Hand-over after the visit to a maker of steel furniture and machine covers.

They coat with water-based paint, then polish and unload parts by hand, and can't keep people in those jobs. They want a floor-mounted six-axis robot arm for all three. We see sales of 400 a year to shops like theirs. It is a mid-price product: buyers compare quotes, but they also expect years of two-shift work.

What it must do:
- Carry 10 kg, tool included, with its centre up to 100 mm in front of the tool face.
- Reach 1,500 mm from the vertical axis to the wrist centre.
- Turn at 150°/s or more on the three main axes and 220°/s on the three wrist axes. The whole arm must sweep at least 290° round.
- Return to a taught point within ±0.1 mm.
- Enter a 300 mm square opening with forearm and wrist, the tool pointing straight ahead.

What it must fit:
- Tools to ISO 9409-1-50-4-M6.
- A floor drilled for M16 anchors, with the feet inside a 650 mm circle. Whatever the cables need may stand out behind.
- Our control cabinet, which holds six 220 V servo drives and stands apart. It connects by one power cable and one signal cable.

The cells get paint mist and polishing dust, but lie outside any explosion zone. The robot is craned from cell to cell on a two-leg sling, so aim for 150 kg. It must go back to its old place, and still know its position after a month unplugged. If the control fails, the three main axes must stop mechanically just past their travel. Whatever gets bent must be renewable without taking the arm down.

We are a foundry and machine shop. There is no money for permanent moulds at this volume, and heat treatment goes outside.

The designer's answer:

**What 10 kg at 1,500 mm asks of the joints**

1. **Link lengths.** The shoulder axis (J2) lies 200 mm in front of the waist axis (J1) and 530 mm above the floor. The elbow (J3) follows after 625 mm. The roll axis (J4) lies 175 mm above the elbow, and the wrist centre 675 mm along it. Stretched, that is 200 + 625 + √(675² + 175²) = 1,522 mm.

2. **Holding torque.** With estimated link masses, J2 holds (15 × 0.20 + 21.5 × 0.65 + 14 × 1.13 + 6 × 1.4 + 10 × 1.6) × 9.81 ≈ 560 N m. J3 holds about 220 N m. J5 holds 98 N × 0.278 m plus the wrist's own weight, about 33 N m, and J4 the same with the wrist bent square.

**Drives that leave room for the leads**

3. **Waist.** A motor on the waist axis is simplest, but it fills the middle, and the leads would have to wrap 330° round the outside. So the motor stands 112 mm off the axis. A 28-tooth pinion drives an 84-tooth wheel on a hollow cycloidal reducer of 32.54 to 1.
   - Torque: 4.8 N m × 97.6 × 0.8 = 375 N m rated, 1,120 at peak.
   - Stretched and loaded, the arm has about 90 kg m², so the peak brings it to 190°/s in some 0.3 s.

4. **Shoulder and elbow.** Each motor lies on its joint's axis, with the input gear on its shaft. Putting the elbow motor at the shoulder, with a rod to the elbow, would take 7.4 kg × 9.81 × 0.625 m = 45 N m off J2. It would add a rod and two bearings and cut the elbow's travel, so it loses. Cycloidal reducers with their own main bearings let the arm be single-sided, with no second bearing to align.
   - J2: 2 kW, 101 to 1, 600 N m rated, 1,500 peak.
   - J3: 1.5 kW, 81 to 1, 245 N m rated, 612 peak.

5. **Wrist.** Motors in line with the bend axis would each end 84.5 + 126 = 210 mm from the centre. Two make 421 mm, too wide for the opening. So both 150 W motors lie across the forearm behind the wrist, and belts bring the drive forward. J6 goes on through a mitre pair. Strain-wave reducers are light and short enough to sit in a cheek and behind the tool flange.
   - J4: 1.27 N m × 73.3 × 0.7 = 65 N m, rated at 64. Its hollow reducer passes the wrist's four leads.
   - J5: 125 to 1; the reducer limits it to 40 N m.
   - J6: 62.5 to 1, 20 N m.

**Iron low down, aluminium beyond the shoulder**

6. The base is cast iron and the turret ductile iron, because they carry everything and don't load J2. The deck under the waist reducer is a cone about 12 mm thick that leads the tilting moment down to the drum. The cast links beyond the shoulder are A356. An iron upper arm of the same shape would add about 12 kg at 0.25 m, 30 N m, and use up most of what J2 has left.

7. The upper arm is a hollow box with 8 mm walls and two round openings, through which its leads are clipped.

**Leads that twist but don't chafe**

8. Twelve leads rise through a fixed sleeve in the waist, with acetal mouths at both ends. A loop under the deck spreads the twist: 165° over about 760 mm is 217° a metre. At J4, 180° over about 590 mm is 305°. The cable is rated for 360°.

9. A battery board behind the connector plate keeps the encoder counts. It gives 6 × 0.05 mA, which over 720 h is 0.22 Ah, about a tenth of one AA lithium cell. The board has room for two.

**Stops that give way and come out**

10. **Waist.** A hollow S355 pin, 30 mm across, hangs in the turret and meets a lug in the base. At the drive's peak it takes 1,120 / 0.142 = 7.9 kN. On a 75 mm lever and a section modulus of 2,525 mm³ that is 234 of the steel's 335 MPa, so only a crash bends it. It lifts out after two screws.

11. **Shoulder and elbow.** A keyed steel block carries an aluminium pad at each end. J2's peak and weight together put 2,060 N m / 0.083 m = 25 kN on a pad: 188 MPa in its shank. The ring round its stem bears 239 MPa, right at the alloy's guaranteed yield, so a pad may bed in and needs a thicker shank. Pads are renewed through a hatch in each hub.

**Mist, grease and the floor**

12. The base's lip stands inside the turret's skirt, and two drains empty the well. Each cycloidal reducer and the mitre gears have a closed grease room with an inlet and an outlet.

13. Eight M16 anchors on a 468 mm circle share J2's peak: 2 × 1,500 / (8 × 0.234) = 1.6 kN on the most loaded one. The arm's thrust at J2, 530 mm above the floor, adds to that and must be worked out. Two 10 mm dowel holes in the feet are to bring the robot back to its place. Two M12 threads take swivel eyebolts.

**Making**
- Links and cast covers: sand castings, since 400 a year pays for patterns and core boxes but not for dies. The links have 3 mm of stock on machined faces, and bores that must line up are finished in one set-up.
- Waist gears: 42CrMo4 at 30 HRC, hobbed, then gas nitrided outside, which keeps their form.
- Shafts, the waist's sleeve, the roll hub and the tool flange: turned.
- Plates, flat covers, brackets and stop blocks: laser cut. Brackets are bent; the blocks' keys and pad seats are milled.
- Bought: servo motors with brake and absolute encoder, reducers, belts, motor pulleys, mitre gears, bearings, seals, connectors and screws.

**Assembly and service**
1. With the turret upside down, fit the waist reducer and wheel, the base, the sleeve and the base's bracket.
2. Turn it over. Fit the waist stop and the waist motor with its pinion.
3. Fit the shoulder reducer, stop and motor, then the upper arm.
4. Build the elbow with its J3 and J4 drives, and bolt it on.
5. Put the wrist body into the fork, then the J5 reducer, the trunnion, the J6 reducer and the flange.
6. Fit the wrist motors and belts, and join the forearm to J4.
7. Draw each lead in from its motor, fill the grease, close the connector plate and the covers, and set the zeros with a key or pin.

Hub covers are slotted and their grommets split, so they come off with the leads in place.

**Check against the brief**
- 10 kg, centre 100 mm out: holding torques of J3 to J5 met by estimate, the reducers' bearings to be tested. J2 560 of 600 N m, J3 220 of 245, J4 33 of 64, J5 33 of 40. J2's margin is only 7% on estimated masses, so whether it holds must be worked out from the modelled links, and the controller must limit acceleration at full stretch.
- Reach: met, 1,522 mm for 1,500.
- Speeds: met. The slowest main axis does 173°/s for 150, the slowest wrist axis 250°/s for 220.
- Sweep: met, 330° for 290°.
- ±0.1 mm: to be tested. On reversal the waist gears' play alone can show as 0.28 / 84 / 32.54 × 1,700 = 0.17 mm at the tool face, so the controller must end each move that halts at a taught point with the waist turning the same way, which costs a moment at each reversal; points passed within a paint stroke go without.
- 300 mm opening: met, 222 × 165 mm over the covers.
- Tool face: met, four M6 on a 50 mm circle, a 63 mm pilot and a 6 mm pin hole.
- Feet: met, 554 of 650 mm across, for M16.
- Cabinet: met, one power and one signal connector, 220 V.
- 150 kg: missed. The estimate is 172 kg, of which base and turret with their drives make 115. That is the price of stiff iron castings. To lose the 22 kg, base and turret have to be worked out anew in A356, which will cost more. It has under half of ductile iron's stiffness, so whether walls thick enough to make up for that still save the 22 kg must be checked first.
- Sling: eyebolt threads provided; the balance is to be tested.
- Return to place: open. The feet have the holes, but the dowels and their hold in the floor aren't in the model yet, and their play must be worked out.
- A month unplugged: met by calculation, 0.22 Ah from a cell that holds some ten times that. Cells and holders are still to be drawn.
- Mechanical stops, renewable in place: they act about 2° past the travel. J1's is met for its drive's peak. J2's and J3's aren't shown, as their pads' seats bear 239 and 236 of 240 MPa on estimated weights, so both need thicker shanks. The crash at full speed is to be tested.
- Mist and dust: to be tested. The upper arm's openings let mist settle inside and need wiping; they must get covers.
- Years of two-shift work: to be tested, after the life of reducers, belts and leads is worked out.
- Mid-price: not costed; motors and reducers need quotes first.

I haven't yet brought the lighter base and turret, the pads' thicker shanks or the covers for the upper arm's openings into the model that follows. The two castings hold up its release, since their patterns depend on them.

design.py (build123d, millimetres) builds the pieces and their assembly, and ends with product, the parts list, where each made piece names the folder of its shop programs. Its other words: bodies: what moves as one, the first standing still; joins: how the copies of a body hold; joints: a tree, each at 0 in the pose drawn; couples: gears, screws, belts and cables; cables: drawn only; order: each copy with the way it comes from, and how far; show: about six seconds of the product at work; stands: false if it is held, hung or bolted down; mounted: what a wall, door or bench holds; carries: the load of its use; yearly: how many are made in a year; spec: the ratings, loads, sizes and flows of such a product; drives: what moves each axis; tools: tool points with their payload. Part 1 of 5:

FILE: design.py
"""Six-axis industrial arm: 10 kg payload, 1,500 mm reach, floor mounted."""
import functools
import math
from collections import namedtuple
from types import SimpleNamespace as Sizes

from build123d import *


# ---- Axes. The arm points to -x; the main motors stand out toward -y. ----
SHOULDER_OUT, SHOULDER_UP = 200, 530  # J2 from the waist axis and from the floor
ARM_L = 625  # J2 to J3
ROLL_UP = 175  # J3 to J4
FOREARM_L = 675  # J3 to the wrist centre, along J4
TOOL_L = 178  # wrist centre to the tool face
BASE_TURN, LEAN, BEND = 12, 26.5, 58
WAIST_RANGE, SHOULDER_RANGE, ELBOW_RANGE = (-165, 165), (-95, 70), (-85, 75)  # from upright arm and square elbow
ROLL_RANGE, BEND_RANGE, FLANGE_RANGE = (-180, 180), (-115, 115), (-360, 360)

# ---- Shop rules ----
STOCK = 3  # on the machined faces of castings
DRAFT = 1.5
BLEND, SMALL_BLEND = 5, 3  # inside corners of castings
LEAD = 0.8  # lead-in chamfer of bores and spigots
BREAK = 0.4  # broken edge of turned pieces
DEBURR = 0.3  # the cut edges of the large castings that a hand meets are broken by so much, and drawn square
SEAL_LEAD = (17.7, 3.2)  # a 20 degree cone leads a lip seal onto its land: the small end, which is under the free lip, and the length; DIN 3760
RELIEF = (2, 0.3)  # for the grinding wheel, at the end of a seal's land: wide, deep
REAM_STOCK, REAM_DEEPER = 0.2, 1.5  # a dowel hole is drilled smaller and deeper
TAP_ROOM = 2  # pitches of drilled hole under a thread
SLIP = ((65, 0.06), (100, 0.08), (200, 0.15))  # a spigot up to this diameter is so much smaller than its bore
CLOSE = 0.04  # the same for the pilots that centre a gear on its mate: h6 in H7
BOND = 0.03  # room for the retaining compound round a bearing
PITCH = {2: 0.4, 3: 0.5, 4: 0.7, 5: 0.8, 6: 1, 8: 1.25, 10: 1.5, 12: 1.75}
CLEAR = {2: 2.4, 3: 3.4, 4: 4.5, 5: 5.5, 6: 6.6, 8: 9, 10: 11, 12: 13.5}
CORE = {3: 2.5, 4: 3.3, 5: 4.2, 6: 5, 8: 6.8, 10: 8.5, 12: 10.2}
CAP_HEAD = {2: (3.8, 1.5), 3: (5.5, 2.5), 4: (7, 3), 5: (8.5, 4), 6: (10, 5), 8: (13, 6), 10: (16, 8), 12: (18, 10)}  # ISO 4762: head, key
NOTCH = Sizes(wide=4, deep=5, long=9)  # at an axis's zero a 4 mm key drops into two of these, one in each link
POINT, JIG_POINT = math.tan(math.radians(20)), 0.6  # the points of a 140 and a 118 degree drill, by the radius
UP, DOWN = (Align.CENTER, Align.CENTER, Align.MIN), (Align.CENTER, Align.CENTER, Align.MAX)

# A set of holes. plane: the face that they start from, z out of the metal; size: a diameter, or a metric thread.
Holes = namedtuple("Holes", "plane spots size depth through", defaults=[False])


def polar(radius, angle):
    return radius * math.cos(math.radians(angle)), radius * math.sin(math.radians(angle))


def circle_of(pcd, count, start=0):
    return [polar(pcd / 2, start + 360 * k / count) for k in range(count)]


def corners_of(dx, dy, x=0, y=0):
    return [(x + u * dx / 2, y + v * dy / 2) for u, v in ((1, 1), (-1, 1), (-1, -1), (1, -1))]


def above(plane, z, spots, size, depth, through=False):
    """Holes that start at height z of the plane and run down."""
    return Holes(plane.offset(z), spots, size, depth, through)


def flipped(plane, z=0):
    """The plane at height z, turned over about its x axis."""
    return Plane(plane.offset(z).origin, plane.x_dir, -plane.z_dir)


def below(plane, z, spots, size, depth, through=False):
    """Holes that start at height z of the plane and run up."""
    return Holes(flipped(plane, z), [(x, -y) for x, y in spots], size, depth, through)


def places(holes, lift=0):
    return [holes.plane.location * Location((x, y, lift)) for x, y in holes.spots]


# ---- Sketches ----
def segments(points):
    """Lines (a, b) and arcs (a, middle, b) of a closed outline. A corner (x, y, r) is rounded, or chamfered if r is negative."""
    bends = []
    for k, p in enumerate(points):
        here, r = Vector(*p[:2]), p[2] if len(p) > 2 else 0
        back, on = ((Vector(*q[:2]) - here).normalized() for q in (points[k - 1], points[(k + 1) % len(points)]))
        half = math.radians(back.get_angle(on)) / 2
        run = r / math.tan(half) if r > 0 else -r
        middle = [here + (back + on).normalized() * (r / math.sin(half) - r)] if r > 0 else []
        bends.append([here + back * run, *middle, here + on * run])
    steps = [step for bend, following in zip(bends, bends[1:] + bends[:1]) for step in (bend, [bend[-1], following[0]])]
    return [step for step in steps if (step[0] - step[-1]).length > 1e-5]


def outline(points, plane=Plane.XY):
    return plane * Face(Wire([Edge.make_line(*s) if len(s) == 2 else Edge.make_three_point_arc(*s) for s in segments(points)]))


def inset(points, by):
    """An anticlockwise outline, moved inward."""
    moved = []
    for k, p in enumerate(points):
        here = Vector(*p[:2])
        a, b = (here - Vector(*points[k - 1][:2])).normalized(), (Vector(*points[(k + 1) % len(points)][:2]) - here).normalized()
        there = here + Vector(-a.Y - b.Y, a.X + b.X) * (by / (1 + a.dot(b)))
        moved.append((there.X, there.Y, p[2] - math.copysign(1, a.cross(b).Z) * by if len(p) > 2 else 0))
    return moved


def rounded_box(dx, dy, radius, x=0, y=0):
    return [(*p, radius) for p in corners_of(dx, dy, x, y)]


def disc(radius):
    return rounded_box(2 * radius, 2 * radius, radius)


def bow(radius, start, end, x=0):
    """An arc about (x, 0) between two angles, as corners of an outline."""
    count = math.ceil(abs(end - start) / 100)
    step = (end - start) / count
    corners = [(*polar(radius / math.cos(math.radians(step / 2)), start + (k + 0.5) * step), radius) for k in range(count)]
    return [(u + x, *rest) for u, *rest in (polar(radius, start), *corners, polar(radius, end))]


def keyhole(hole, slot, x=0):
    """A hole at (x, 0) whose slot opens toward -x, as part of an anticlockwise outline."""
    mouth = 180 - math.degrees(math.asin(slot / hole))
    return bow(hole / 2, mouth, -mouth, x)


# ---- Features; each works on the part that is being built ----
def spin(points, plane=Plane.XY, mode=Mode.ADD, arc=360):
    """Revolves a half section (radius, height) about the plane's z axis."""
    return revolve(outline(points, Plane(plane.origin, plane.x_dir, -plane.y_dir)), Axis(plane.origin, plane.z_dir), arc, mode=mode)


def recess(plane, steps, lead=LEAD):
    """A stepped bore from the plane down: (diameter, depth) for each step, with a lead-in at each mouth."""
    points, top = [(0, 0.5), (steps[0][0] / 2 + lead, 0.5)], 0
    for d, depth in steps:
        points += [(d / 2 + lead, -top)] * bool(lead) + [(d / 2, -top - lead), (d / 2, -depth)]
        top = depth
    spin(points + [(0, -top)], plane, Mode.SUBTRACT)


def sink(section, *sets):
    """Cuts sets of holes; section gives the half section of a set."""
    tools = [Solid.revolve(outline(section(holes), Plane.XZ), 360, Axis.Z) for holes in sets]
    add([place * tool for holes, tool in zip(sets, tools) for place in places(holes)], mode=Mode.SUBTRACT)


def flat_floor(holes):
    return [(0, 0), (holes.size / 2, 0), (holes.size / 2, -holes.depth), (0, -holes.depth)]


def pilot_floor(holes, core, deeper):
    """A hole that goes on as the smaller one that was drilled for it."""
    floor = holes.depth + deeper
    return flat_floor(holes)[:3] + [(core / 2, -holes.depth), (core / 2, -floor), (0, -floor - core / 2 * POINT)]


def drill(*sets):
    """Through holes, and counterbores with a flat floor."""
    sink(flat_floor, *sets)


def drill_blind(*sets):
    sink(lambda holes: flat_floor(holes)[:3] + [(0, -holes.depth - holes.size / 2 * JIG_POINT)], *sets)


def tap(*sets):
    sink(lambda holes: flat_floor(holes) if holes.through else pilot_floor(holes, CORE[holes.size], TAP_ROOM * PITCH[holes.size]), *sets)


def ream(*sets):
    sink(lambda holes: pilot_floor(holes, holes.size - REAM_STOCK, REAM_DEEPER), *sets)


def skim(plane, points):
    """Takes the stock off a pad: what lies over the plane within the outline."""
    extrude(outline(points, plane), amount=STOCK + 1, mode=Mode.SUBTRACT)


def rim_at(plane, angle, radius):
    """The plane, moved out to a rim; x looks outward."""
    return Plane(plane.location * Rot(0, 0, angle) * Pos(radius, 0))


def cut_notch(rim, sizes=NOTCH):
    """A slot with round ends about the plane's origin, from the plane down; at a rim it runs out."""
    extrude(outline(rounded_box(2 * sizes.long, sizes.wide, sizes.wide / 2), rim.offset(1)), amount=-sizes.deep - 1, mode=Mode.SUBTRACT)


def face_off(plane):
    """Takes away all that lies above the plane."""
    split(bisect_by=plane, keep=Keep.BOTTOM)


def blend(radius):
    """Rounds the seams that the last feature has made with what was there."""
    fillet(edges(Select.NEW), radius)


def end_edges(shape, way):
    """The edges of the face that lies furthest that way."""
    return shape.faces().filter_by(GeomType.PLANE).sort_by(Axis((0, 0, 0), way))[-1].edges()


def dome(face, height, draft, radius):
    """A drafted extrusion with a rounded top edge."""
    with BuildPart() as lump:
        extrude(face, amount=height, taper=draft)
        fillet(end_edges(lump, face.normal_at()), radius)
    return lump.part


def pillow(points, plane, height, radius, draft):
    """Two domes back to back on a parting plane."""
    face = outline(points, plane)
    return dome(face, height, draft, radius) + dome(-face, height, draft, radius)


def oval(x, half_y, half_z, fullness):
    """A section across x: fullness 2 is an ellipse, 4 nearly square."""
    power = lambda v: math.copysign(abs(v) ** (2 / fullness), v)
    ways = [polar(1, 15 * k + 7.5) for k in range(24)]
    return Wire([Edge.make_spline([Vector(x, half_y * power(u), half_z * power(v)) for u, v in ways], periodic=True)])


def flow(rows):
    """A smooth solid through rows (x, half height, half width, fullness)."""
    return Solid.make_loft([oval(*row) for row in rows])


# ---- Bought units ----
# AC servo motors with brake and absolute encoder. The flange face is z = 0 and the shaft points to +z.
# Their faces are those of the usual servo frames: 130 (pilot 110, circle 145), 60 (50, 70) and 40 (30, 46).
# The main motors have round sockets, M23 for power and M17 for the encoder. The small ones have flat plugs of two sizes, which
# can't be swapped: each is keyed by the nose of its socket and held by two screws. The wrist motors have both sockets on the back of the end cap
FLAT_POWER = Sizes(long=24, wide=18, high=12, nose=(12, 10, 4), gland=(10, 6))
FLAT_ENCODER = Sizes(long=20, wide=13, high=10, nose=(8, 7, 3), gland=(8, 5))
PLUG_EAR = Sizes(side=5, thick=3, screw=2, thread=6)
MAIN_MOTOR = Sizes(frame=130, flange=14, pilot=110, pilot_h=6, pcd=145, screw=8, shaft=22, shaft_l=50, key=(6, 32, 3.5), fins=5,
                   stator=88, brake=42, brake_d=122, cap=30, cap_d=104, rotor=66, sockets=(26, 18), socket_h=(24, 17), rear=())
SHOULDER_MOTOR = Sizes(**{**vars(MAIN_MOTOR), "stator": 102, "cap_d": 92})
ROLL_MOTOR = Sizes(frame=60, flange=8, pilot=50, pilot_h=3, pcd=70, screw=5, shaft=14, shaft_l=30, key=(5, 16, 3), fins=0,
                   stator=96, brake=36, brake_d=60, cap=28, cap_d=60, rotor=30, sockets=(FLAT_POWER, FLAT_ENCODER), socket_h=(1, 1), leads=-90, rear=())
WRIST_MOTOR = Sizes(frame=40, flange=6, pilot=30, pilot_h=2.5, pcd=46, screw=4, shaft=8, shaft_l=25, key=(2, 16, 1.2), fins=0,
                    stator=74, brake=32, brake_d=38, cap=20, cap_d=38, rotor=20, sockets=(FLAT_POWER, FLAT_ENCODER), socket_h=(1, 1), rear=(7.5, -10))
MOTORS = {"Main": MAIN_MOTOR, "Shoulder": SHOULDER_MOTOR, "Roll": ROLL_MOTOR, "Wrist": WRIST_MOTOR}
FIN, MOTOR_RING = Sizes(pitch=16, gap=7, deep=4), 113  # the main motors' cooling ribs, and the bore of the O-ring in their flange
CAP_LUG = Sizes(d=13, high=18, screw=4)  # four round the main motors' end caps, each with its screw
AIR_GAP, KEY_END, KEY_PLAY = 0.5, 3, 0.3  # round what turns inside a unit; key to the shaft's end; over a key
SHAFT_THREAD, SHAFT_THREAD_L = 8, 22  # in the ends of the 22 mm shafts
# Two-stage cycloidal reducers. The case's seat is z = 0 and the output lies at +z. Seats and bolt circles
WAIST_GEAR = Sizes(od=222, flange=22, pilot=182, pilot_h=10, body=42, carrier=150, out=52, pcd=204, screws=8, screw=10,
                   out_pcd=118, out_screws=9, out_screw=10, bore=81, dowel=8, ratio=32.54)
SHOULDER_GEAR = Sizes(od=183, flange=22, pilot=151, pilot_h=14, body=42, carrier=120, out=52, pcd=168, screws=12, screw=8,
                      out_pcd=92, out_screws=9, out_screw=10, bore=41, dowel=8, ratio=101)
ELBOW_GEAR = Sizes(od=133, flange=18, pilot=110, pilot_h=12, body=36, carrier=88, out=46, pcd=122, screws=12, screw=6,
                   out_pcd=64, out_screws=9, out_screw=8, bore=41, dowel=6, ratio=81)
RACE, RACE_PLAY = (3, 24), 0.03  # their bearings: deep, wide
WAIST_INPUT = Sizes(od=80, bore=58, flange=100, flange_t=8, seat=19, spigot=66, spigot_h=3, pcd=84, screw=5)  # the hollow input shaft of J1
INPUT_GEAR = Sizes(hub=40, stem=26, floor=12, short=14, sun=10, well=14)  # the input gears of J2 and J3
# Hollow strain-wave units of sizes 32 and 20 with crossed roller bearings, in the same frame
ROLL_GEAR = Sizes(od=147, flange=11, pcd=132, screws=12, screw=5, body=115, depth=32.5, out=25, length=65.5, bore=36, shaft=44,
                  carrier=97, out_pcd=72, out_screws=12, out_screw=5, end=54, in_pcd=45, in_screw=4)
WRIST_GEAR = Sizes(od=95, flange=8, pcd=84, screws=12, screw=3, body=74, depth=25.5, out=19, length=51.5, bore=21, shaft=26,
                   carrier=62, out_pcd=46, out_screws=8, out_screw=4, end=34, in_pcd=27.5, in_screw=3)
ROLL_RATIO, BEND_RATIO, FLANGE_RATIO = 50, 100, 50
WAVE_PIN = Sizes(d=4, length=8, out=3)  # the dowel that clocks each strain-wave output
IN_THREAD_L = 4.5  # in the input ends of both sizes
CARRIER_PILOT, OUT_PILOT, IN_PILOT = 5, 2.5, 2  # how deep a carrier, a strain-wave output and its input end sit in their recesses
DOWEL_IN, DOWEL_L = 10, 16  # the dowels are m6 in H7 holes, drawn at their nominal size
DOWEL_FLOAT = 1  # to each side, along the radius: in the upper arm a dowel sits in a slot, so that it clocks the carrier and the pilot alone centres it
CORD, RING_DEPTH, RING_W = 2, 1.5, 2.8  # O-rings and their grooves
# Ball bearings: bore, outside, width, and the diameter at which the rings are drawn to meet
CHEEK_BEARING, SHAFT_BEARING, PINION_BEARING = (60, 78, 10, 66.3), (15, 28, 7, 19.2), (15, 35, 11, 21.4)
BALL_ROW = 2  # how far the balls reach into the outer ring
CHEEK_SEAL, SHAFT_SEAL = Sizes(bore=65, od=80, width=8), Sizes(bore=20, od=35, width=7)  # lip seals of the wrist's gear room
CIRCLIP = Sizes(groove=29.4, groove_w=1.3, thick=1.2, wide=2.9, lug=4.8, gap=5.4, hole=2)  # DIN 472, for a 28 bore
# HTD 5M belts, 9 wide: teeth of the driven pulley, of the motor's pulley and of the belt
BELT_PITCH, BELT_W, BELT_BACK, BELT_LAND = 5, 9, 1.17, 0.57
BELT_TOOTH = [(0.6, 1.9), (1.3, 1.2), (1.6, 0)]  # half a tooth: along the belt, below the land
ROLL_BELT, BEND_BELT, FLANGE_BELT = (44, 30, 87), (30, 24, 83), (30, 24, 109)
GROOVE = (3.3, 2.2, 0.5)  # an HTD 5M pulley's groove: wide, deep, radius of the teeth's tips
MOTOR_PULLEY = Sizes(hub=27, hub_l=8, rim=1.5, face=11, set_screw=4, set_l=6)
# Rectangular bulkhead connectors with one lever. The encoders' is of size 16 and has sockets; the power inlet is of size 24 and has pins, so neither hood fits the other.
CONNECTOR = Sizes(at=(-57, 35), flange=(43, 113, 5), body=(37, 90, 29), insert=(33, 80, 18), spots=(32, 103), screw=4, pivot=15, lever=(31, 38, 7), lever_t=2)
INLET = Sizes(**{**vars(CONNECTOR), "at": (57, 22), "flange": (43, 140, 5), "body": (37, 117, 29), "insert": (33, 107, 18), "spots": (32, 130)})
CONNECTORS = (INLET, CONNECTOR)
INSERT_LUG = Sizes(out=3, z=8, thick=3)  # an insert is held in its housing by a lug at each end
INLET_MODULE, INLET_PINS = 15, ((4, 3, 1), (1.6, 4, 3))  # three modules of each kind: diameter of the pins, columns, rows
TERMINAL = Sizes(ring=12, hole=6.4, thick=0.8, neck=11, end=21.5, barrel=4.9)  # the earth wire's ring terminal
Grommet = namedtuple("Grommet", "hole bore panel od flange")
HUB_GROMMET, BELT_GROMMET = Grommet(30, 24, 2, 37, 2.2), Grommet(25, 14, 2, 31, 2)
GROMMET_SLIT, LEAD_SLOT = 0.4, 10  # the leads go sideways into the hub covers, through a slot
NUT = Sizes(screw=5, flats=8, high=4.7)  # ISO 4032
BATTERY_SOCKET = Sizes(long=7.4, wide=5.8, high=7, wall=0.8, floor=2, mated=9.8, key=1)  # two poles at 2.5 pitch, as JST XH
PLUG_D, PLUG_PITCH, PLUG_L, PLUG_THREAD, PLUG_KEY = 10, 1, 8, 11, 5  # grease plugs, DIN 906 M10 x 1


def motor_spots(motor, turn=0):
    return circle_of(motor.pcd, 4, 45 + turn)


def case_spots(gear, turn=0):
    return circle_of(gear.pcd, gear.screws, 180 / gear.screws + turn)


def output_spots(gear):
    return circle_of(gear.out_pcd, gear.out_screws, 180 / gear.out_screws)


def dowel_spot(gear):
    return [(gear.out_pcd / 2, 0)] if gear.out_pcd > 100 else [(gear.out_pcd / 2 + gear.dowel / 2, 0)]


def pin_hole(gear, plane):
    """In what a strain-wave unit drives, from the face that lies on its output."""
    return Holes(plane, [(gear.out_pcd / 2, 0)], WAVE_PIN.d, WAVE_PIN.out + 0.5)


def input_spots(gear):
    return circle_of(gear.in_pcd, 6)


def input_end(gear):
    """How far the input end of a strain-wave unit lies under its seat."""
    return gear.length - gear.out - 1


def pitch_radius(teeth):
    return teeth * BELT_PITCH / (2 * math.pi)


def belt_layout(belt):
    """The distance between the pulleys, and the slope of the belt's runs."""
    r1, r2, centres = pitch_radius(belt[0]), pitch_radius(belt[1]), belt[2] * BELT_PITCH / 2
    for _ in range(20):
        slope = math.asin((r1 - r2) / centres)
        centres = (belt[2] * BELT_PITCH - r1 * (math.pi + 2 * slope) - r2 * (math.pi - 2 * slope)) / (2 * math.cos(slope))
    return centres, slope


def belt_phases(belt):
    """The angles at which the two pulleys take the belt's teeth."""
    centres, slope = belt_layout(belt)
    first = (BELT_PITCH / 2 - centres * math.cos(slope)) % BELT_PITCH
    return 90 - math.degrees(slope) + 180 / belt[0], 90 - math.degrees(slope + first / pitch_radius(belt[1]))


ROLL_MOTOR_X, BEND_MOTOR_X, FLANGE_MOTOR_X = (belt_layout(belt)[0] for belt in (ROLL_BELT, BEND_BELT, FLANGE_BELT))


# ---- Base: z is the waist axis, the connector box looks along +x ----
DRUM_R, BASE_H, BASE_WALL = 183, 280, 7
RIM_R, RIM_H, RIM_FALL = 196, 26, 1
LIP = Sizes(r=177, thick=7, top=290)  # stands inside the turret's skirt, and turns away what runs off it
EAR_TIP, EAR_R, EAR_H, EAR_BLEND, EAR_ROUND = 277, 80, 20, 14, 6
ANCHOR_R, ANCHOR_GAP, ANCHOR_D = 232, 64, 18  # for M16 anchors
FOOT_DOWEL = Sizes(r=255, d=10, deep=12)  # under two ears, so that the robot goes back to its place
TOE = (24, 22, 18)  # the small boss at the front of the foot: deep, wide, high
FOOT_R, FOOT_H = 162, 14  # inner flange of the foot
BOX_END, BOX_W, BOX_Z, BOX_H, BOX_ROUND, BOX_LIP, BOX_LIP_T = 317, 200, 150, 220, 8, 18, 12
BOX_WINDOW = (140, 90, 95)  # from the box into the drum: wide, high, height of its middle
BOX_MOUTH = rounded_box(BOX_W - 2 * BOX_LIP, BOX_H - 2 * BOX_LIP, 14)
# The deck is a cone, so that the waist's tilting moment runs down it to the drum in tension and compression
DECK_PAD_R, DECK_PAD_Z, DECK_T, DECK_DROP = 86, 192, 12, 38
GUTTER_Z = DECK_PAD_Z - STOCK - DECK_DROP + DECK_T
GREASE_WAY = Sizes(turn=80, z=201, rib=18, r=37, step=98, d=7, riser=6)  # from under the J1 reducer to a plug in the drum
DRAIN_D, DRAIN_APART = 8, 7  # a drain so many degrees to each side of the grease way's rib
BASE_PAD = Sizes(x=105, z=165, deep=18, wide=112, earth_y=46)  # for the harness bracket and the earth screw
WAIST_SEAT = 262  # where the J1 reducer's case meets the turret
WAIST_OUT = WAIST_SEAT - WAIST_GEAR.out
WAIST_STOP = Sizes(r=142, turn=50, pin=30, bore=14, head=54, sunk=2, let_in=30, length=114, floor=14, screw=8, bush=38, bush_l=24, arc=40, cover=(62, 102), spots=[(0, 39), (0, -39)],
                   cover_screw=6, lug=(60, 26), lug_top=232, lug_knee=211, lug_foot=56)
SLEEVE = Sizes(od=50, bore=44, pilot=60, pilot_h=12, flange=92, flange_t=6, pcd=77, screw=5, top=338)  # J1 cable sleeve
SLEEVE_BUSH = Sizes(bore=38, od=56, high=8, flare=6.5, spigot_h=14, tight=0.1)  # a bell mouth in each end of the sleeve
WAIST = Plane((0, 0, WAIST_SEAT), (1, 0, 0), (0, 0, -1))
BOX_FACE = Plane((BOX_END, 0, BOX_Z), (0, 1, 0), (1, 0, 0))
LID_T = 4
LID_SPOTS = corners_of(BOX_W - 22, BOX_H - 22) + corners_of(BOX_W - 20, 0, 0, -30)[:2]
BOARD = Sizes(wide=100, high=64, thick=1.6, at=(-20, -54), spots=(90, 54), hole=3.2, corner=3, stand=8, cells=(20, 1), holder=(23.25, 6, 2.64))  # encoder battery board
BOARD_SOCKETS = [(11 * (k - 2.5), -25) for k in range(6)]  # one for each encoder

TURRET_R, TURRET_LOW, TURRET_TOP, TURRET_WALL = 188, 283, 330, 7
TURRET_CEILING = TURRET_TOP - TURRET_WALL - 1
GEAR_RING_R, GEAR_RING_H = 115, 28  # the ring that the J1 reducer is bolted to
MODULE, PINION_TEETH, WHEEL_TEETH, BACKLASH = 2, 28, 84, 0.1  # the J1 spur stage
# Both gears are hobbed from 42CrMo4 as sold (30 HRC) and never quenched: at the motor's peak their flanks bear 440 MPa of the 700 allowed. The seats move the centres by 0.12
# at most, so the backlash is 0.12 to 0.28. Against wear they go out to be gas nitrided, which keeps their form and has no step here
WHEEL = Sizes(face=20, web=10, rim_bore=140)
PINION = Sizes(face=22, hub=40, well=30, well_h=11, washer=(8.4, 28, 5))
WHEEL_Z = WAIST_SEAT + WAIST_INPUT.seat
WAIST_MOTOR_ANGLE, WAIST_MOTOR_Z, WAIST_SOCKET_TURN = 243, 342, 20
WAIST_MOTOR_AT = polar(MODULE * (PINION_TEETH + WHEEL_TEETH) / 2, WAIST_MOTOR_ANGLE)
WAIST_MOTOR = Plane((*WAIST_MOTOR_AT, WAIST_MOTOR_Z), (1, 0, 0), (0, 0, -1))
MOTOR_PAD, MOTOR_PAD_ROUND, MOTOR_PAD_T = 134, 18, 22
PINION_ROOM_R, PINION_FLOOR = 34, 275
SEAL = Sizes(bore=50, od=72, width=8, boss=43, low=319, top=334)  # lip seal on the sleeve, and its boss
TOP_RIBS, TOP_RIB = ((-62, 160), (-128, 118)), (14, 9)  # ribs beside the J1 motor: y and x of the end; wide, high
APRON = Sizes(turn=214, arc=54, r=193)  # under the J1 motor the skirt stands proud, and runs up into the motor's pad
APRON_HOLLOW = Sizes(deep=3, arc=50)  # behind it the skirt is cored out, so that the wall stays even
SHOULDER = Plane((-SHOULDER_OUT, 0, SHOULDER_UP), (1, 0, 0), (0, 1, 0))
SHOULDER_R, SHOULDER_FACE_R, SHOULDER_MOTOR_Y, HOUSING_END = 99, 86, 10, 80
ARM_SEAT = 100  # y of the output faces of J2 and J3
SHOULDER_SEAT = ARM_SEAT - SHOULDER_GEAR.out
SHOULDER_MOTOR_TURN, SHOULDER_SOCKET_TURN = -23, 246
LEG_X, LEG_T, WEB_Y, WEB_T, LEG_BLEND = (-171, -110), 22, 58, 20, 4  # the shoulder's two legs and the web between them
LEG_BACK, LEG_FOOT = WEB_Y + WEB_T - 2, TURRET_TOP - 3
FRONT_LEG = [(-56, LEG_FOOT), (-56, LEG_FOOT + 7), (28, LEG_FOOT + 66, 60), (28, SHOULDER_UP - 74), (LEG_BACK, SHOULDER_UP - 74), (LEG_BACK, LEG_FOOT)]
REAR_LEG = [(-24, LEG_FOOT), (-24, LEG_FOOT + 10), (8, LEG_FOOT + 46, 60), (8, SHOULDER_UP - 115, 60), (28, SHOULDER_UP - 65, 40), (28, SHOULDER_UP - 12), (LEG_BACK, SHOULDER_UP - 12),
            (LEG_BACK, LEG_FOOT)]
WEB = [(-169, LEG_FOOT), (-30, LEG_FOOT), (-30, LEG_FOOT + 8), (-80, LEG_FOOT + 36, 40), (-82, SHOULDER_UP - 5, 20), (-118, SHOULDER_UP + 20), (-225, SHOULDER_UP - 80),
       (-225, SHOULDER_UP - 94), (-176, SHOULDER_UP - 122, 40)]
SADDLE_Y, SADDLE_Z = 28, 420
SADDLE = [(LEG_X[0] + 5, SADDLE_Z), (LEG_X[1] + 5, SADDLE_Z), (LEG_X[1] + 5, SHOULDER_UP - 20), (LEG_X[0] + 5, SHOULDER_UP - 70)]
WEB_WINDOW = (29, 48, 10, -129.5, 384)  # wide, high, corner, x, z
# Under the shoulder the top is thicker, and ribs carry the legs and the web to the reducer's ring
FOOTING = Sizes(turn=135, arc=80, thick=16, rib=10, ribs=(152, 168, 184, 200), low=266)
TURRET_CLIP = (40, 420)  # y and z of the screw that holds the J1 and J2 leads to the rear leg
TURRET_PAD = Sizes(y=105, deep=34, wide=64, top=334)  # for the harness bracket
# Two threads for M12 swivel eyebolts, one on the shoulder housing and one at the back of the turret. The robot is craned by a two-leg sling with J1 at 0,
# the upper arm 10 degrees forward, the elbow fully down and the wrist straight; its centre of mass then hangs under the eyes' line. They come out before it runs
LIFT = Sizes(screw=12, thread=22, boss=30, front_y=26, proud=6, rear=(110, -96), low=300)

# ---- Upper arm: x runs from J2 to J3, z along their axes ----
ARM_NEAR, ARM_PARTING, ARM_FAR, ARM_WALL = 122, 151, 180, 8
ARM_ENDS, ARM_WAIST_R, ARM_ROUND = (79, 60), 2900, (12, 14)  # radii of the beam's ends, of its hollow flanks, and of its near and far edges
ARM_INNER_ROUND = (6, 8)
HUB_SKIRT, HUB_ROOF, HUB_SHOULDER, HUB_FACE, HUB_WEB, HUB_SKIRT_T = 81.5, 105, 108, 181, 12, 6
HUB_NECK_T = 12  # thick enough to feed the flange under the cover while it freezes
SHOULDER_HUB = Sizes(x=0, r=100, neck=82, gear=SHOULDER_GEAR, mouth=118, cover=144, pcd=132, travel=(-SHOULDER_RANGE[1], -SHOULDER_RANGE[0]))  # far side
ELBOW_HUB = Sizes(x=ARM_L, r=76, neck=63, gear=ELBOW_GEAR, mouth=84, cover=108, pcd=97, travel=ELBOW_RANGE)
SHOULDER_HUB.washer, ELBOW_HUB.washer = (70, 112, 5), (46, 80, 4)  # steel rings that spread the screws' load on the soft web
PORT_BOSS = 20  # in the middle of each hub
CORE_HOLES = ((218, 44), (440, 42))  # the two round openings: x, diameter
CORE_COLLAR = (4, 6)  # inside, round each: wide, high; slim, so that it freezes with the wall
# J2 and J3 stops, inside the hubs' skirts: a steel block, keyed into the housing, has a soft aluminium pad at each end, and the pads meet a rib of the arm.
ARM_STOP = Sizes(screws=(1, 2, 3), turn=75, reach=42, past=2, key=11.8, notch=12, set_screw=3, set_l=3, set_in=3.5)  # turn, reach (to each side) and past (the range) are degrees
SHOULDER_HUB.stop = Sizes(wide=15, thick=25, housing=SHOULDER_R, d=13, length=30, head=16, head_h=4, stem=6, stem_l=8)
ELBOW_HUB.stop = Sizes(wide=12, thick=20, housing=ELBOW_HUB.r, d=10, length=23, head=13, head_h=3, stem=5, stem_l=6)
HATCH = Sizes(turn=180, long=50, deep=17.5, pad=74, proud=1, back=104, cover=21, pitch=62, screw=4, thread=7)  # the joint's travel takes it over both pads
TRACK = Sizes(inside=4, run=8, corner=3.2, cutter=12, rib_floor=93)  # the milled way of a stop block in its hub
ARM_ZERO = -20  # where the notches of a housing and of the arm's hub meet
# Rubber-lined P-clips. Each closes 1 to 1.6 under its bundle (18.2 in the arm, 18 on the turret, 26.6 in the base, 13.3 in the forearm, 11 at J4), and so grips every lead
CLIP = Sizes(bundle=17, wide=12, band=0.8, liner=1.5, screw_y=15, hole=5.3, end=21, gap=0.02, arc=296, y=-6, boss=9)
BASE_CLIP, SMALL_CLIP, ROLL_CLIP = (Sizes(**{**vars(CLIP), "bundle": bundle, "screw_y": screw_y, "end": screw_y + CLIP.wide / 2, "arc": arc})
                                    for bundle, screw_y, arc in ((25, 19, 305), (12, 13, 286), (10, 12, 282)))
CLIP_SEAT = ARM_PARTING + CLIP.bundle / 2 + CLIP.liner + CLIP.band

# ---- Sheet pieces ----
SHEET_T = 2
HARNESS_BRACKET = Sizes(wide=56, foot=32, shelf=30, eye_x=-19, eye_z=55, clip=CLIP, screw=5, spots=[(19, 17), (19, -17)])
BASE_BRACKET = Sizes(wide=72, foot=32, shelf=30, eye_x=-19, eye_z=66, clip=BASE_CLIP, screw=6, spots=[(19, 24), (19, -24)])
PLATE_T, PLATE_TRAVEL, PLATE_ROUND = 4, 4, 4
NUT_PLATE = Sizes(side=64, hole=40, thick=5)
WRIST_PLATE = Sizes(long=48, high=92, spots=(26, 78), screw=4, play=0.3)
SLOT_WASHER = (9, 0.8)  # captive on each screw in a motor plate's slots

# ---- Elbow housing: the origin lies on J3, in the arm's plane ----
ELBOW_AXIS = Plane((0, 0, 0), (1, 0, 0), (0, 1, 0))
ROLL = Plane((0, 0, ROLL_UP), (0, -1, 0), (-1, 0, 0))  # z toward the wrist, x toward the J4 motor, y up
ELBOW_R, ELBOW_END_R, ELBOW_MOTOR_Y, ELBOW_WALL = 81, 76, -40, 9
ELBOW_SEAT = ARM_SEAT - ELBOW_GEAR.out
ELBOW_MOTOR_TURN, ELBOW_SOCKET_TURN = 25, -3
BARREL_R, BARREL_FRONT, BARREL_BACK, BACK_T = 87, 128, 54, 7
ROLL_SEAT, BARREL_MOUTH = 108, 135  # the J4 reducer's seat, and the opening behind it
BACK = flipped(ROLL, BARREL_BACK)  # the housing's back face
BELT_BOX_END, BELT_BOX_H, BELT_COVER_H, COVER_WALL, COVER_STOCK = 166, 120, 50, 5, 2
BELT_COVER_SPOTS = [polar(77, 100), polar(77, 180), polar(77, 260), (155, -49), (155, 49)]
ROLL_PAD = (74, 72, 9, 126)  # seat of the J4 motor: long, high, corner, x
ROLL_CLIP_X = 85  # the J4 leads pass outside the belt box, clipped under its back wall
ELBOW_BRACKET_X = -60
# The elbow's neck: three gussets, with a rounded bay between each two, and a wall behind them that sweeps back into the drum
GUSSETS, GUSSET_T, NECK_T = (-36, 8, 52), 14, 14
NECK_BACK, NECK_TOP = -BARREL_BACK - 1, ROLL_UP - BARREL_R
ELBOW_NECK = [(NECK_BACK, ROLL_UP - 30), (6 - BARREL_FRONT, ROLL_UP - 30), (6 - BARREL_FRONT, NECK_TOP + 8, 20), (-68, -20), (0, 0), (0, ELBOW_END_R - 1), (NECK_BACK, NECK_TOP - 8, 6)]
NECK_BAY = [(-BARREL_FRONT, NECK_TOP - 1), (-BARREL_FRONT, 0), (-ELBOW_R - 4, 0), (NECK_BACK - NECK_T, 50, 40), (NECK_BACK - NECK_T, NECK_TOP - 1, 8)]
ROLL_HUB = Sizes(od=154, thick=14, spigot=60, spigot_h=5, pcd=120, screws=6, screw=8, dowel=6, grip=6)
ROLL_SLEEVE = Sizes(od=32, wall=2, length=128, lip=2, glue=0.1)
ROLL_BELT_Z, PULLEY_FACE = 34, 12  # the middle of the J4 belt; the width of the driven pulleys

# ---- Forearm: the origin is the wrist centre, x runs to the elbow, z along J5 ----
ROOT_X = FOREARM_L - (ROLL_SEAT + ROLL_GEAR.out + ROLL_HUB.thick)
ROOT = Plane((ROOT_X, 0, 0), (0, 0, 1), (1, 0, 0))  # the root face
ROOT_R, ROOT_T, ROOT_RIB_L, ROOT_RIB_T, ROOT_RIB_Y, ROOT_SEAT_W = 71, 13, 105, 8, 28, 26
ROOT_WASHER = (16, 1.6)  # captive on each root screw
ROOT_MOUTH = 55  # as cored
FORK_R, FORK_SIDE, FORK_GAP, CROTCH_X, FORK_WALL = 81, 72, 47, 106, 6
FORK_END, FORK_NECK, FORK_TAIL, FORK_TAIL_ROUND, FORK_SHOULDER = 257, 69, 57, 44, 22
FORK_KNEE = FORK_R * math.tan(math.radians(FORK_SHOULDER / 2))
FORK_DIP = FORK_KNEE + (FORK_R - FORK_NECK) / math.tan(math.radians(FORK_SHOULDER))
FORK_HALF = [(FORK_END, FORK_TAIL, FORK_TAIL_ROUND), (FORK_DIP, FORK_NECK, 60), (FORK_KNEE, FORK_R, FORK_R), (-FORK_R, FORK_R, FORK_R)]
FORK = FORK_HALF + [(x, -y, r) for x, y, r in FORK_HALF[::-1]]
NECK = [(184, 56, 68, 3.4), (226, 55, 67, 3.2), (268, 51, 60, 2.7), (310, 46, 49, 2.2), (352, 44, 44, 2), (394, 42, 42, 2), (436, 42, 42, 2),
        (478, 43, 43, 2), (520, 45, 45, 2)]  # x, half height, half width, fullness
COVER_BLEND = 2
MOTOR_ROOM, MOTOR_ROOM_X, MOTOR_ROOM_ROUND = (122, 104, 126), 174, 24  # long, high, wide
SHELF = Sizes(x=172.5, y=23, z=-14, boss=7, thick=14)  # between the two motors, for the clip of the J5 and J6 leads
SIDE_WINDOW = (116, 68, 10)
CARTRIDGE = Sizes(pilot=100, flange=126, flange_t=6, pcd=113, screws=6, screw=5)  # what sits in each cheek
BELT_Z = 93  # the middle of the wrist belts
COVER_STEP, COVER_H, COVER_INSET, COVER_DISC, COVER_GRIP = 25, 37, 12, (57, 2), 12
COVER_PANEL = (124, 42, 12, 158)  # the raised panel on the tail: long, high, corner, x
COVER_SPOTS = [(-73, 0), (172, 53), (172, -53), (249, 0)]

# ---- Wrist body: z runs along J6, y along J5 ----
BEND_AXIS = Plane((0, 0, 0), (1, 0, 0), (0, 1, 0))
WRIST_R, WRIST_SIDE, WRIST_WALL, WRIST_SWING_R = 75, 44, 6, 106
NOSE_R, COLLAR_R, COLLAR, NOSE_TIP_R, NOSE_END = 62, 65, (120, 134), 54, 149
BEND_OUT, BEND_WALL, FLANGE_SEAT = 34, 8, 131  # output face of the J5 reducer, the wall that it drives, seat of the J6 reducer
BEND_SEAT, FLANGE_OUT = BEND_OUT + WRIST_GEAR.out, FLANGE_SEAT + WRIST_GEAR.out
PULLEY_SEAT = BEND_SEAT + input_end(WRIST_GEAR)
# The tool face is to ISO 9409-1-50-4-M6, with its h8 pilot and H7 recess
TOOL = Sizes(od=110, thick=20, pilot=63, pilot_h=6, pcd=50, screw=6, dowel=6, recess=31.5, recess_h=6, grip=11.5, thread=9, pocket=(76, 100, 13))
MITRE = Sizes(module=1.5, teeth=20, face=6, back=34, shim=(10, 18, 0.5), hub=26, step=18.6, step_l=3, bore=10, key=(3, 10, 1.8),
              well=13, floor=17, screw=4, washer=(4.3, 12, 2.5), backlash=0.1)
PINION_WEB = (33, 47)  # the wall that holds the J6 pinion's bearing
TRUNNION = Sizes(end=25, well=29, well_floor=31, play=0.5, pilot_from=58, lip=24, outer_bearing=59)
CHEEK_BEARING_Z = WRIST_SIDE - CHEEK_SEAL.width - 0.5 - CHEEK_BEARING[2]
CHEEK_MOUTH = 72.6  # as cored
WRIST_PORT_TURNS, WRIST_PORT_BOSS = (128, 178), (20, 13)  # grease inlet and outlet of the mitre gears, which face the fork's crotch
BEND_ZERO = Sizes(r=70, turn=-65, d=4, deep=6)  # at J5's zero a 4 mm pin goes through the far cheek into the wrist
SPACER_D, PINION_FLANGE = 19, (40, 6.5)
PINION_HOUSING = Sizes(od=43, lip=30, seal=48, ring=41)  # holds the J6 pinion's bearing and lip seal; its O-ring closes the web and keeps it from turning


# ---- Castings. Each has its outside and its room as poured, with stock on the faces that are machined. ----
XY = Plane.XY


def radial(plane, angle, radius, z):
    """A plane that looks outward from the axis of another."""
    return Plane(plane.location * Rot(0, 0, angle) * Pos(radius, 0, z) * Rot(0, 90, 0))


def grease_ports(ports):
    """Holes for taper plugs, drilled on into the reducer's room."""
    r, core = PLUG_D / 2, (PLUG_D - PLUG_PITCH) / 2
    sink(lambda port: [(0, 2), (r, 2), (r, -PLUG_THREAD), (core, -PLUG_THREAD), (core, -port.depth), (0, -port.depth - core * JIG_POINT)], *ports)


ANCHOR_SPOTS = [(p.X, p.Y) for p in (Vector(ANCHOR_R, side * ANCHOR_GAP / 2).rotate(Axis.Z, turn) for turn in range(45, 360, 90) for side in (-1, 1))]
ANCHOR_HOLES = above(XY, EAR_H, ANCHOR_SPOTS, ANCHOR_D, EAR_H, True)
FOOT_DOWELS = below(XY, 0, circle_of(2 * FOOT_DOWEL.r, 2, 45), FOOT_DOWEL.d, FOOT_DOWEL.deep)
WAIST_OUT_HOLES = above(WAIST, WAIST_SEAT - DECK_PAD_Z, output_spots(WAIST_GEAR), CLEAR[WAIST_GEAR.out_screw], WAIST_OUT - DECK_PAD_Z, True)
WAIST_DOWEL = below(WAIST, WAIST_GEAR.out, dowel_spot(WAIST_GEAR), WAIST_GEAR.dowel, DOWEL_L - DOWEL_IN + 3)
SLEEVE_TAPS = below(XY, DECK_PAD_Z, circle_of(SLEEVE.pcd, 4, 45), SLEEVE.screw, 10)
BASE_BRACKET_AT = Plane((BASE_PAD.x + BASE_BRACKET.spots[0][0], 0, BASE_PAD.z), (-1, 0, 0), (0, 0, -1))
BASE_BRACKET_TAPS = Holes(BASE_BRACKET_AT, BASE_BRACKET.spots, BASE_BRACKET.screw, 11)
EARTH_TAP = below(XY, BASE_PAD.z, [(BASE_PAD.x, BASE_PAD.earth_y)], 6, 11)
LID_TAPS = Holes(BOX_FACE, LID_SPOTS, 5, 8.5)
DECK_FACE = [(0, 0), (DECK_PAD_R - 6.5, 0), (DECK_PAD_R - 6.5, 2 * STOCK), (0, 2 * STOCK)]
BASE_PORT = Holes(radial(XY, GREASE_WAY.turn, DRUM_R, GREASE_WAY.z), [(0, 0)], PLUG_D, DRUM_R - GREASE_WAY.step)  # the J1 grease outlet
GREASE_BORE = above(BASE_PORT.plane, -BASE_PORT.depth, [(0, 0)], GREASE_WAY.d, GREASE_WAY.step - GREASE_WAY.r)
GREASE_RISER = above(XY, WAIST_OUT, [polar(GREASE_WAY.r, GREASE_WAY.turn)], GREASE_WAY.riser, WAIST_OUT - GREASE_WAY.z)
DRAINS = [Holes(radial(XY, GREASE_WAY.turn + side * DRAIN_APART, DRUM_R, GUTTER_Z + DRAIN_D / 2 + 1), [(0, 0)], DRAIN_D, 3 * BASE_WALL) for side in (1, -1)]
WAIST_ZERO = 90  # where the notches of base and turret meet
BASE_NOTCH = rim_at(XY.offset(BASE_H), WAIST_ZERO, RIM_R)


@functools.cache
def base_outside():
    with BuildPart() as base:
        with BuildSketch(XY.offset(-STOCK)) as foot:
            Circle(DRUM_R - 2)
            for turn in (45, 135):
                SlotOverall(2 * EAR_TIP, 2 * EAR_R, rotation=turn)
            fillet([v for v in foot.vertices() if abs(math.hypot(v.X, v.Y) - DRUM_R + 2) < 0.1 and abs(v.Y) > 1], EAR_BLEND)
        extrude(amount=EAR_H + STOCK)
        fillet(end_edges(base, (0, 0, 1)), EAR_ROUND)
        spin([(0, -STOCK), (DRUM_R, -STOCK), (DRUM_R, BASE_H - RIM_H - 5, 4), (RIM_R, BASE_H - RIM_H, 4), (RIM_R, BASE_H - RIM_FALL, 2), (LIP.r, BASE_H, SMALL_BLEND),
              (LIP.r, LIP.top + STOCK), (0, LIP.top + STOCK)])
        blend(BLEND)
        add(pillow(rounded_box(BOX_END + 40, BOX_H + 4, BOX_ROUND + 4, (BOX_END + 40) / 2, BOX_Z), Plane.XZ, BOX_W / 2, BOX_ROUND, 1.2))
        blend(BLEND)
        face_off(BOX_FACE.offset(STOCK))
        add(dome(outline(rounded_box(*TOE[:2], 6, -DRUM_R), XY.offset(-STOCK)), TOE[2] + STOCK, DRAFT, 4))
        blend(SMALL_BLEND)
    return base.part


@functools.cache
def base_room():
    inner, lip, top, hole = DRUM_R - BASE_WALL, LIP.r - LIP.thick, LIP.top + STOCK, SLEEVE.pilot / 2 - STOCK
    pad_top, pad_low, seat = WAIST_OUT + CARRIER_PILOT, DECK_PAD_Z - STOCK, WAIST_GEAR.carrier / 2 - STOCK
    (lug_l, lug_w), lug_root = WAIST_STOP.lug, Plane.YZ.rotated((0, 0, WAIST_STOP.turn)).offset(-inner - 1)
    with BuildPart() as room:
        with BuildPart():  # the connector box
            extrude(outline(rounded_box(BOX_W - 2 * BASE_WALL, BOX_H - 2 * BASE_WALL, 22), BOX_FACE.offset(-BOX_LIP_T)), amount=-BOX_END / 2)
            Cylinder(DRUM_R, BASE_H, align=UP, mode=Mode.SUBTRACT)
            extrude(outline(BOX_MOUTH, BOX_FACE.offset(STOCK)), amount=-2 * BOX_LIP_T)
            extrude(outline(rounded_box(*BOX_WINDOW[:2], 20, 0, BOX_WINDOW[2] - BOX_Z), BOX_FACE.offset(-2 * BOX_LIP_T)), amount=-BOX_END / 2)
        spin([(0, -STOCK), (FOOT_R, -STOCK), (FOOT_R, FOOT_H - 4), (inner, FOOT_H + 4, 6), (inner, pad_low - DECK_DROP, 6), (DECK_PAD_R, pad_low, 10), (hole, pad_low),
              (hole, WAIST_OUT + STOCK), (seat, WAIST_OUT + STOCK), (seat, pad_top), (DECK_PAD_R - 2, pad_top, 3), (DECK_PAD_R + 4, pad_low + DECK_T, 12), (inner, GUTTER_Z, 5),
              (inner, BASE_H - 12), (lip, BASE_H - 4), (lip, top), (0, top)])
        with BuildPart(mode=Mode.SUBTRACT):  # what stands in the well: the stop's lug, and the rib of the grease way
            lug = [(lug_w / 2, WAIST_STOP.lug_top, 4), (lug_w / 2, WAIST_STOP.lug_knee, 12), (WAIST_STOP.lug_foot / 2, GUTTER_Z - 1)]
            extrude(outline(lug + [(-y, *rest) for y, *rest in lug[::-1]], lug_root), amount=lug_l, dir=lug_root.z_dir)
            rib = rounded_box(GREASE_WAY.rib, 2 * (GREASE_WAY.z + GREASE_WAY.rib / 2 - GUTTER_Z), GREASE_WAY.rib / 2 - 1, 0, GUTTER_Z)
            extrude(outline(rib, Plane.YZ.rotated((0, 0, GREASE_WAY.turn))), amount=DRUM_R, dir=(*polar(1, GREASE_WAY.turn), 0))
            spin([(DECK_PAD_R - 1, BASE_H), (DECK_PAD_R - 1, pad_low + 1), (inner + 1, pad_low - DECK_DROP + 1), (inner + 1, BASE_H)], mode=Mode.INTERSECT)
        with BuildPart(mode=Mode.SUBTRACT):  # the bracket's pad hangs under the deck
            extrude(outline(rounded_box(BASE_PAD.deep, BASE_PAD.wide, 8, BASE_PAD.x), XY.offset(BASE_PAD.z - STOCK)), amount=DECK_DROP)
            spin([(0, pad_low + 1), (DECK_PAD_R, pad_low + 1), (inner, pad_low - DECK_DROP + 1), (inner, BASE_H), (0, BASE_H)], mode=Mode.SUBTRACT)
    return room.part


@functools.cache
def make_base():
    with BuildPart() as base:
        add(base_outside())
        add(base_room(), mode=Mode.SUBTRACT)
        for plane in (flipped(XY), XY.offset(LIP.top), BOX_FACE):
            face_off(plane)
        recess(XY.offset(WAIST_OUT + CARRIER_PILOT), [(WAIST_GEAR.carrier, CARRIER_PILOT)])
        spin(DECK_FACE, flipped(XY, DECK_PAD_Z), Mode.SUBTRACT)
        recess(flipped(XY, DECK_PAD_Z), [(SLEEVE.pilot, WAIST_OUT - DECK_PAD_Z + 1)])
        skim(flipped(XY, BASE_PAD.z), rounded_box(BASE_PAD.deep + 2, BASE_PAD.wide + 2, 2, BASE_PAD.x))
        cut_notch(BASE_NOTCH)
        drill(ANCHOR_HOLES, WAIST_OUT_HOLES)
        drill_blind(GREASE_BORE, GREASE_RISER, *DRAINS)
        ream(WAIST_DOWEL, FOOT_DOWELS)
        tap(SLEEVE_TAPS, BASE_BRACKET_TAPS, EARTH_TAP, LID_TAPS)
        grease_ports([BASE_PORT])
    return base.part

def gear_room(gear, motor_y, seat_y, belly):
    """Half section of the cored room between a main motor and its reducer."""
    pilot, case, skirt = MAIN_MOTOR.pilot / 2 - STOCK, gear.pilot / 2 - STOCK, gear.od / 2 + 1.5 - STOCK
    return [(0, motor_y - STOCK), (pilot, motor_y - STOCK), (pilot, motor_y + MAIN_MOTOR.pilot_h + 3), *belly, (case, seat_y - gear.pilot_h - 3), (case, seat_y + STOCK),
            (skirt, seat_y + STOCK), (skirt, HOUSING_END + STOCK), (0, HOUSING_END + STOCK)]


def pad_turn(hub):
    """From the middle of a stop block to the middle of a pad, which is a chord of the reducer's bolt circle."""
    return ARM_STOP.reach + math.degrees(math.asin(hub.stop.length / hub.gear.pcd))


def key_height(hub):
    """How far a housing's skirt stands above the reducer's flange."""
    return HOUSING_END - (ARM_SEAT - hub.gear.out + hub.gear.flange)


def key_notch(hub):
    return Sizes(wide=ARM_STOP.notch, deep=key_height(hub) + 0.5, long=16)


def key_rims(hub, end):
    """Where the notches for a stop block's two keys lie in the housing's end."""
    aside = (hub.stop.length + ARM_STOP.key) / 2
    return [Plane(rim_at(end, ARM_STOP.turn + way * pad_turn(hub), math.sqrt(hub.stop.housing ** 2 - aside ** 2)).location * Pos(0, -way * aside)) for way in (1, -1)]


def zero_rim(hub, end):
    return rim_at(end, ARM_ZERO, hub.stop.housing)


def notch_skirt(hub, end):
    cut_notch(zero_rim(hub, end))
    for rim in key_rims(hub, end):
        cut_notch(rim, key_notch(hub))


def case_steps(gear, seat_y):
    """The bores of a housing for a cycloidal reducer, from its open end."""
    return [(gear.od + 3, HOUSING_END - seat_y), (gear.pilot, HOUSING_END - seat_y + gear.pilot_h + 1)]


MOTOR_STEPS = [(MAIN_MOTOR.pilot, MAIN_MOTOR.pilot_h + 1)]
SEAL_STEPS = [(SEAL.od + 4, WAIST_MOTOR_Z - SEAL.top), (SEAL.od, WAIST_MOTOR_Z - SEAL.top + SEAL.width + 0.5)]
WAIST_CASE_TURN = -WAIST_MOTOR_ANGLE  # the pinion passes between two screws
WAIST_CASE_TAPS = Holes(WAIST, case_spots(WAIST_GEAR, WAIST_CASE_TURN), WAIST_GEAR.screw, 21)
WAIST_STOP_AT = rim_at(XY.offset(TURRET_TOP - WAIST_STOP.sunk), WAIST_STOP.turn, WAIST_STOP.r)
WAIST_STOP_STEPS = [(WAIST_STOP.head, WAIST_STOP.let_in + 1)]
STOP_COVER_EDGE = rounded_box(*WAIST_STOP.cover, WAIST_STOP.cover[0] / 2)
STOP_COVER_TAPS = Holes(WAIST_STOP_AT, WAIST_STOP.spots, WAIST_STOP.cover_screw, 14)
LIFT_TAPS = [Holes(Plane(at), [(0, 0)], LIFT.screw, LIFT.thread) for at in ((-SHOULDER_OUT, LIFT.front_y, SHOULDER_UP + SHOULDER_R + LIFT.proud), (*LIFT.rear, TURRET_PAD.top))]
LIFT_PADS = [rounded_box(LIFT.boss, WEB_Y - LIFT.front_y + LIFT.boss, LIFT.boss / 2, 0, (WEB_Y - LIFT.front_y) / 2), disc(LIFT.boss / 2 + 1)]
TURRET_NOTCH = rim_at(flipped(XY, TURRET_LOW), -WAIST_ZERO, TURRET_R)
WAIST_MOTOR_TAPS = below(WAIST_MOTOR, 0, motor_spots(MAIN_MOTOR), MAIN_MOTOR.screw, 13)
TURRET_BRACKET_AT = Plane((0, TURRET_PAD.y + HARNESS_BRACKET.spots[0][0], TURRET_PAD.top), (0, -1, 0), (0, 0, 1))
TURRET_BRACKET_TAPS = Holes(TURRET_BRACKET_AT, HARNESS_BRACKET.spots, HARNESS_BRACKET.screw, 7.5)
TURRET_CLIP_TAP = Holes(Plane((LEG_X[1] + LEG_T, *TURRET_CLIP), (0, 1, 0), (1, 0, 0)), [(0, 0)], 5, 10)
SHOULDER_CASE_TAPS = above(SHOULDER, SHOULDER_SEAT, case_spots(SHOULDER_GEAR), SHOULDER_GEAR.screw, 15)
SHOULDER_MOTOR_TAPS = below(SHOULDER, SHOULDER_MOTOR_Y, motor_spots(MAIN_MOTOR, SHOULDER_MOTOR_TURN), MAIN_MOTOR.screw, 13)
TURRET_PORTS = [above(XY, TURRET_TOP, [polar(76, turn) for turn in (10, 160)], PLUG_D, 14),
                *[Holes(radial(SHOULDER, turn, SHOULDER_R, 32), [(0, 0)], PLUG_D, 38) for turn in (-30, 0)]]


def pedestal():
    """Two legs, the web behind them and a saddle between them make a frame that doesn't twist."""
    with BuildPart() as frame:
        extrude(outline(WEB, Plane.XZ.offset(-WEB_Y)), amount=WEB_T, dir=(0, 1, 0))
        extrude(outline(rounded_box(*WEB_WINDOW), Plane.XZ.offset(1 - WEB_Y)), amount=WEB_T + 2, dir=(0, 1, 0), mode=Mode.SUBTRACT)
        for x, leg in zip(LEG_X, (FRONT_LEG, REAR_LEG)):
            extrude(outline(leg, Plane.YZ.offset(x)), amount=LEG_T, dir=(1, 0, 0))
        extrude(outline(SADDLE, Plane.XZ.offset(-SADDLE_Y)), amount=WEB_Y + 1 - SADDLE_Y, dir=(0, 1, 0))
    return frame.part


@functools.cache
def turret_outside():
    motor, cup, near = Plane((*WAIST_MOTOR_AT, 0)), PINION_ROOM_R + TURRET_WALL, SHOULDER_MOTOR_Y - STOCK
    low, inner = WAIST_SEAT - STOCK, TURRET_R - TURRET_WALL
    with BuildPart() as turret:
        spin([(0, low), (GEAR_RING_R, low), (GEAR_RING_R + 1.5, TURRET_CEILING, 5), (inner - 1.5, TURRET_CEILING, 5), (inner, TURRET_LOW), (TURRET_R, TURRET_LOW),
              (TURRET_R - 1.5, TURRET_TOP, 8), (SEAL.boss + 1, TURRET_TOP, 3), (SEAL.boss, SEAL.top + STOCK), (0, SEAL.top + STOCK)])
        spin([(0, PINION_FLOOR - TURRET_WALL), (cup, PINION_FLOOR - TURRET_WALL, 6), (cup + 1.5, TURRET_CEILING + 2), (0, TURRET_CEILING + 2)], motor)
        blend(SMALL_BLEND)
        apron = lambda z: APRON.r - (z - TURRET_LOW) * math.tan(math.radians(DRAFT))
        with BuildPart():
            pad = outline(rounded_box(MOTOR_PAD + 1, MOTOR_PAD + 1, MOTOR_PAD_ROUND), motor.offset(WAIST_MOTOR_Z - MOTOR_PAD_T))
            extrude(pad, amount=MOTOR_PAD_T + STOCK, taper=DRAFT)
            spin([(inner + 2, TURRET_LOW), (RIM_R, TURRET_LOW), (RIM_R, TURRET_TOP, 12), (inner - 4, TURRET_TOP), (inner + 2, TURRET_CEILING)], XY.rotated((0, 0, APRON.turn)), arc=APRON.arc)
            spin([(0, low), (apron(low), low), (apron(SADDLE_Z), SADDLE_Z), (0, SADDLE_Z)], mode=Mode.INTERSECT)
        spin([(inner - 3, TURRET_LOW), (inner + APRON_HOLLOW.deep, TURRET_LOW), (inner + APRON_HOLLOW.deep - 1.2, TURRET_CEILING - 9, 5), (inner - 3, TURRET_CEILING - 5)],
             XY.rotated((0, 0, APRON.turn + (APRON.arc - APRON_HOLLOW.arc) / 2)), Mode.SUBTRACT, APRON_HOLLOW.arc)
        for y, end in TOP_RIBS:
            add(dome(outline(rounded_box(end, TOP_RIB[0], 5, end / 2, y), XY.offset(TURRET_TOP - 2)), TOP_RIB[1] + 2, 5, 3))
            blend(SMALL_BLEND)
        extrude(outline(rounded_box(TURRET_PAD.wide, TURRET_PAD.deep, 8, 0, TURRET_PAD.y), XY.offset(TURRET_TOP - 2)), amount=TURRET_PAD.top + STOCK - TURRET_TOP + 2, taper=3)
        blend(SMALL_BLEND)
        extrude(outline(LIFT_PADS[1], Plane((*LIFT.rear, TURRET_TOP - 2))), amount=TURRET_PAD.top + STOCK - TURRET_TOP + 2, taper=3)
        blend(SMALL_BLEND)
        ring, skirt, ceiling, stop_low = GEAR_RING_R - 2, inner + 2, TURRET_CEILING + 2, WAIST_STOP_AT.origin.Z - WAIST_STOP.let_in
        spin([(0, LIFT.low), (LIFT.boss / 2 - 3, LIFT.low, 5), (LIFT.boss / 2 - 1, ceiling), (0, ceiling)], Plane((*LIFT.rear, 0)))
        blend(SMALL_BLEND)
        spin([(ring, ceiling), (ring, stop_low), (skirt, stop_low), (skirt, ceiling)], XY.rotated((0, 0, WAIST_STOP.turn - WAIST_STOP.arc / 2)), arc=WAIST_STOP.arc)
        spin([(ring, ceiling), (ring, TURRET_TOP - FOOTING.thick), (skirt, TURRET_TOP - FOOTING.thick), (skirt, ceiling)], XY.rotated((0, 0, FOOTING.turn)), arc=FOOTING.arc)
        rib = [(ring, ceiling), (ring, FOOTING.low), (LIP.r - LIP.thick - 18, FOOTING.low + 12, 10), (LIP.r - LIP.thick - 2, LIP.top + 4, 5), (skirt, LIP.top + 4), (skirt, ceiling)]
        for turn in FOOTING.ribs:
            extrude(outline(rib, Plane.XZ.rotated((0, 0, turn))), amount=FOOTING.rib / 2, both=True)
            fillet(edges(Select.NEW).filter_by(lambda e: e.length > 1.5 * FOOTING.rib), SMALL_BLEND)
        # the shoulder housing, on two legs and a web
        spin([(0, near), (SHOULDER_FACE_R, near), (SHOULDER_FACE_R + 1, near + 9, 2), (SHOULDER_R, near + 13, 3), (SHOULDER_R, HOUSING_END + STOCK), (0, HOUSING_END + STOCK)], SHOULDER)
        add(pedestal())
        seams = edges(Select.NEW)
        corners = turret.edges().filter_by(Axis.Z).filter_by(lambda e: abs(e.center().Y - WEB_Y) < 0.01 and e.center().X > LEG_X[0] and e.length > 100)
        feet = seams.filter_by(lambda e: e.center().Z < SADDLE_Z and e.center().X > LEG_X[0] + 1 and REAR_LEG[0][0] - 1 < e.center().Y < WEB_Y + 1)
        fillet(seams.filter_by(lambda e: e.center().Z > SADDLE_Z) + corners + feet, LEG_BLEND)
        extrude(outline(LIFT_PADS[0], LIFT_TAPS[0].plane.offset(STOCK)), amount=-LIFT.thread - STOCK)
    return turret.part
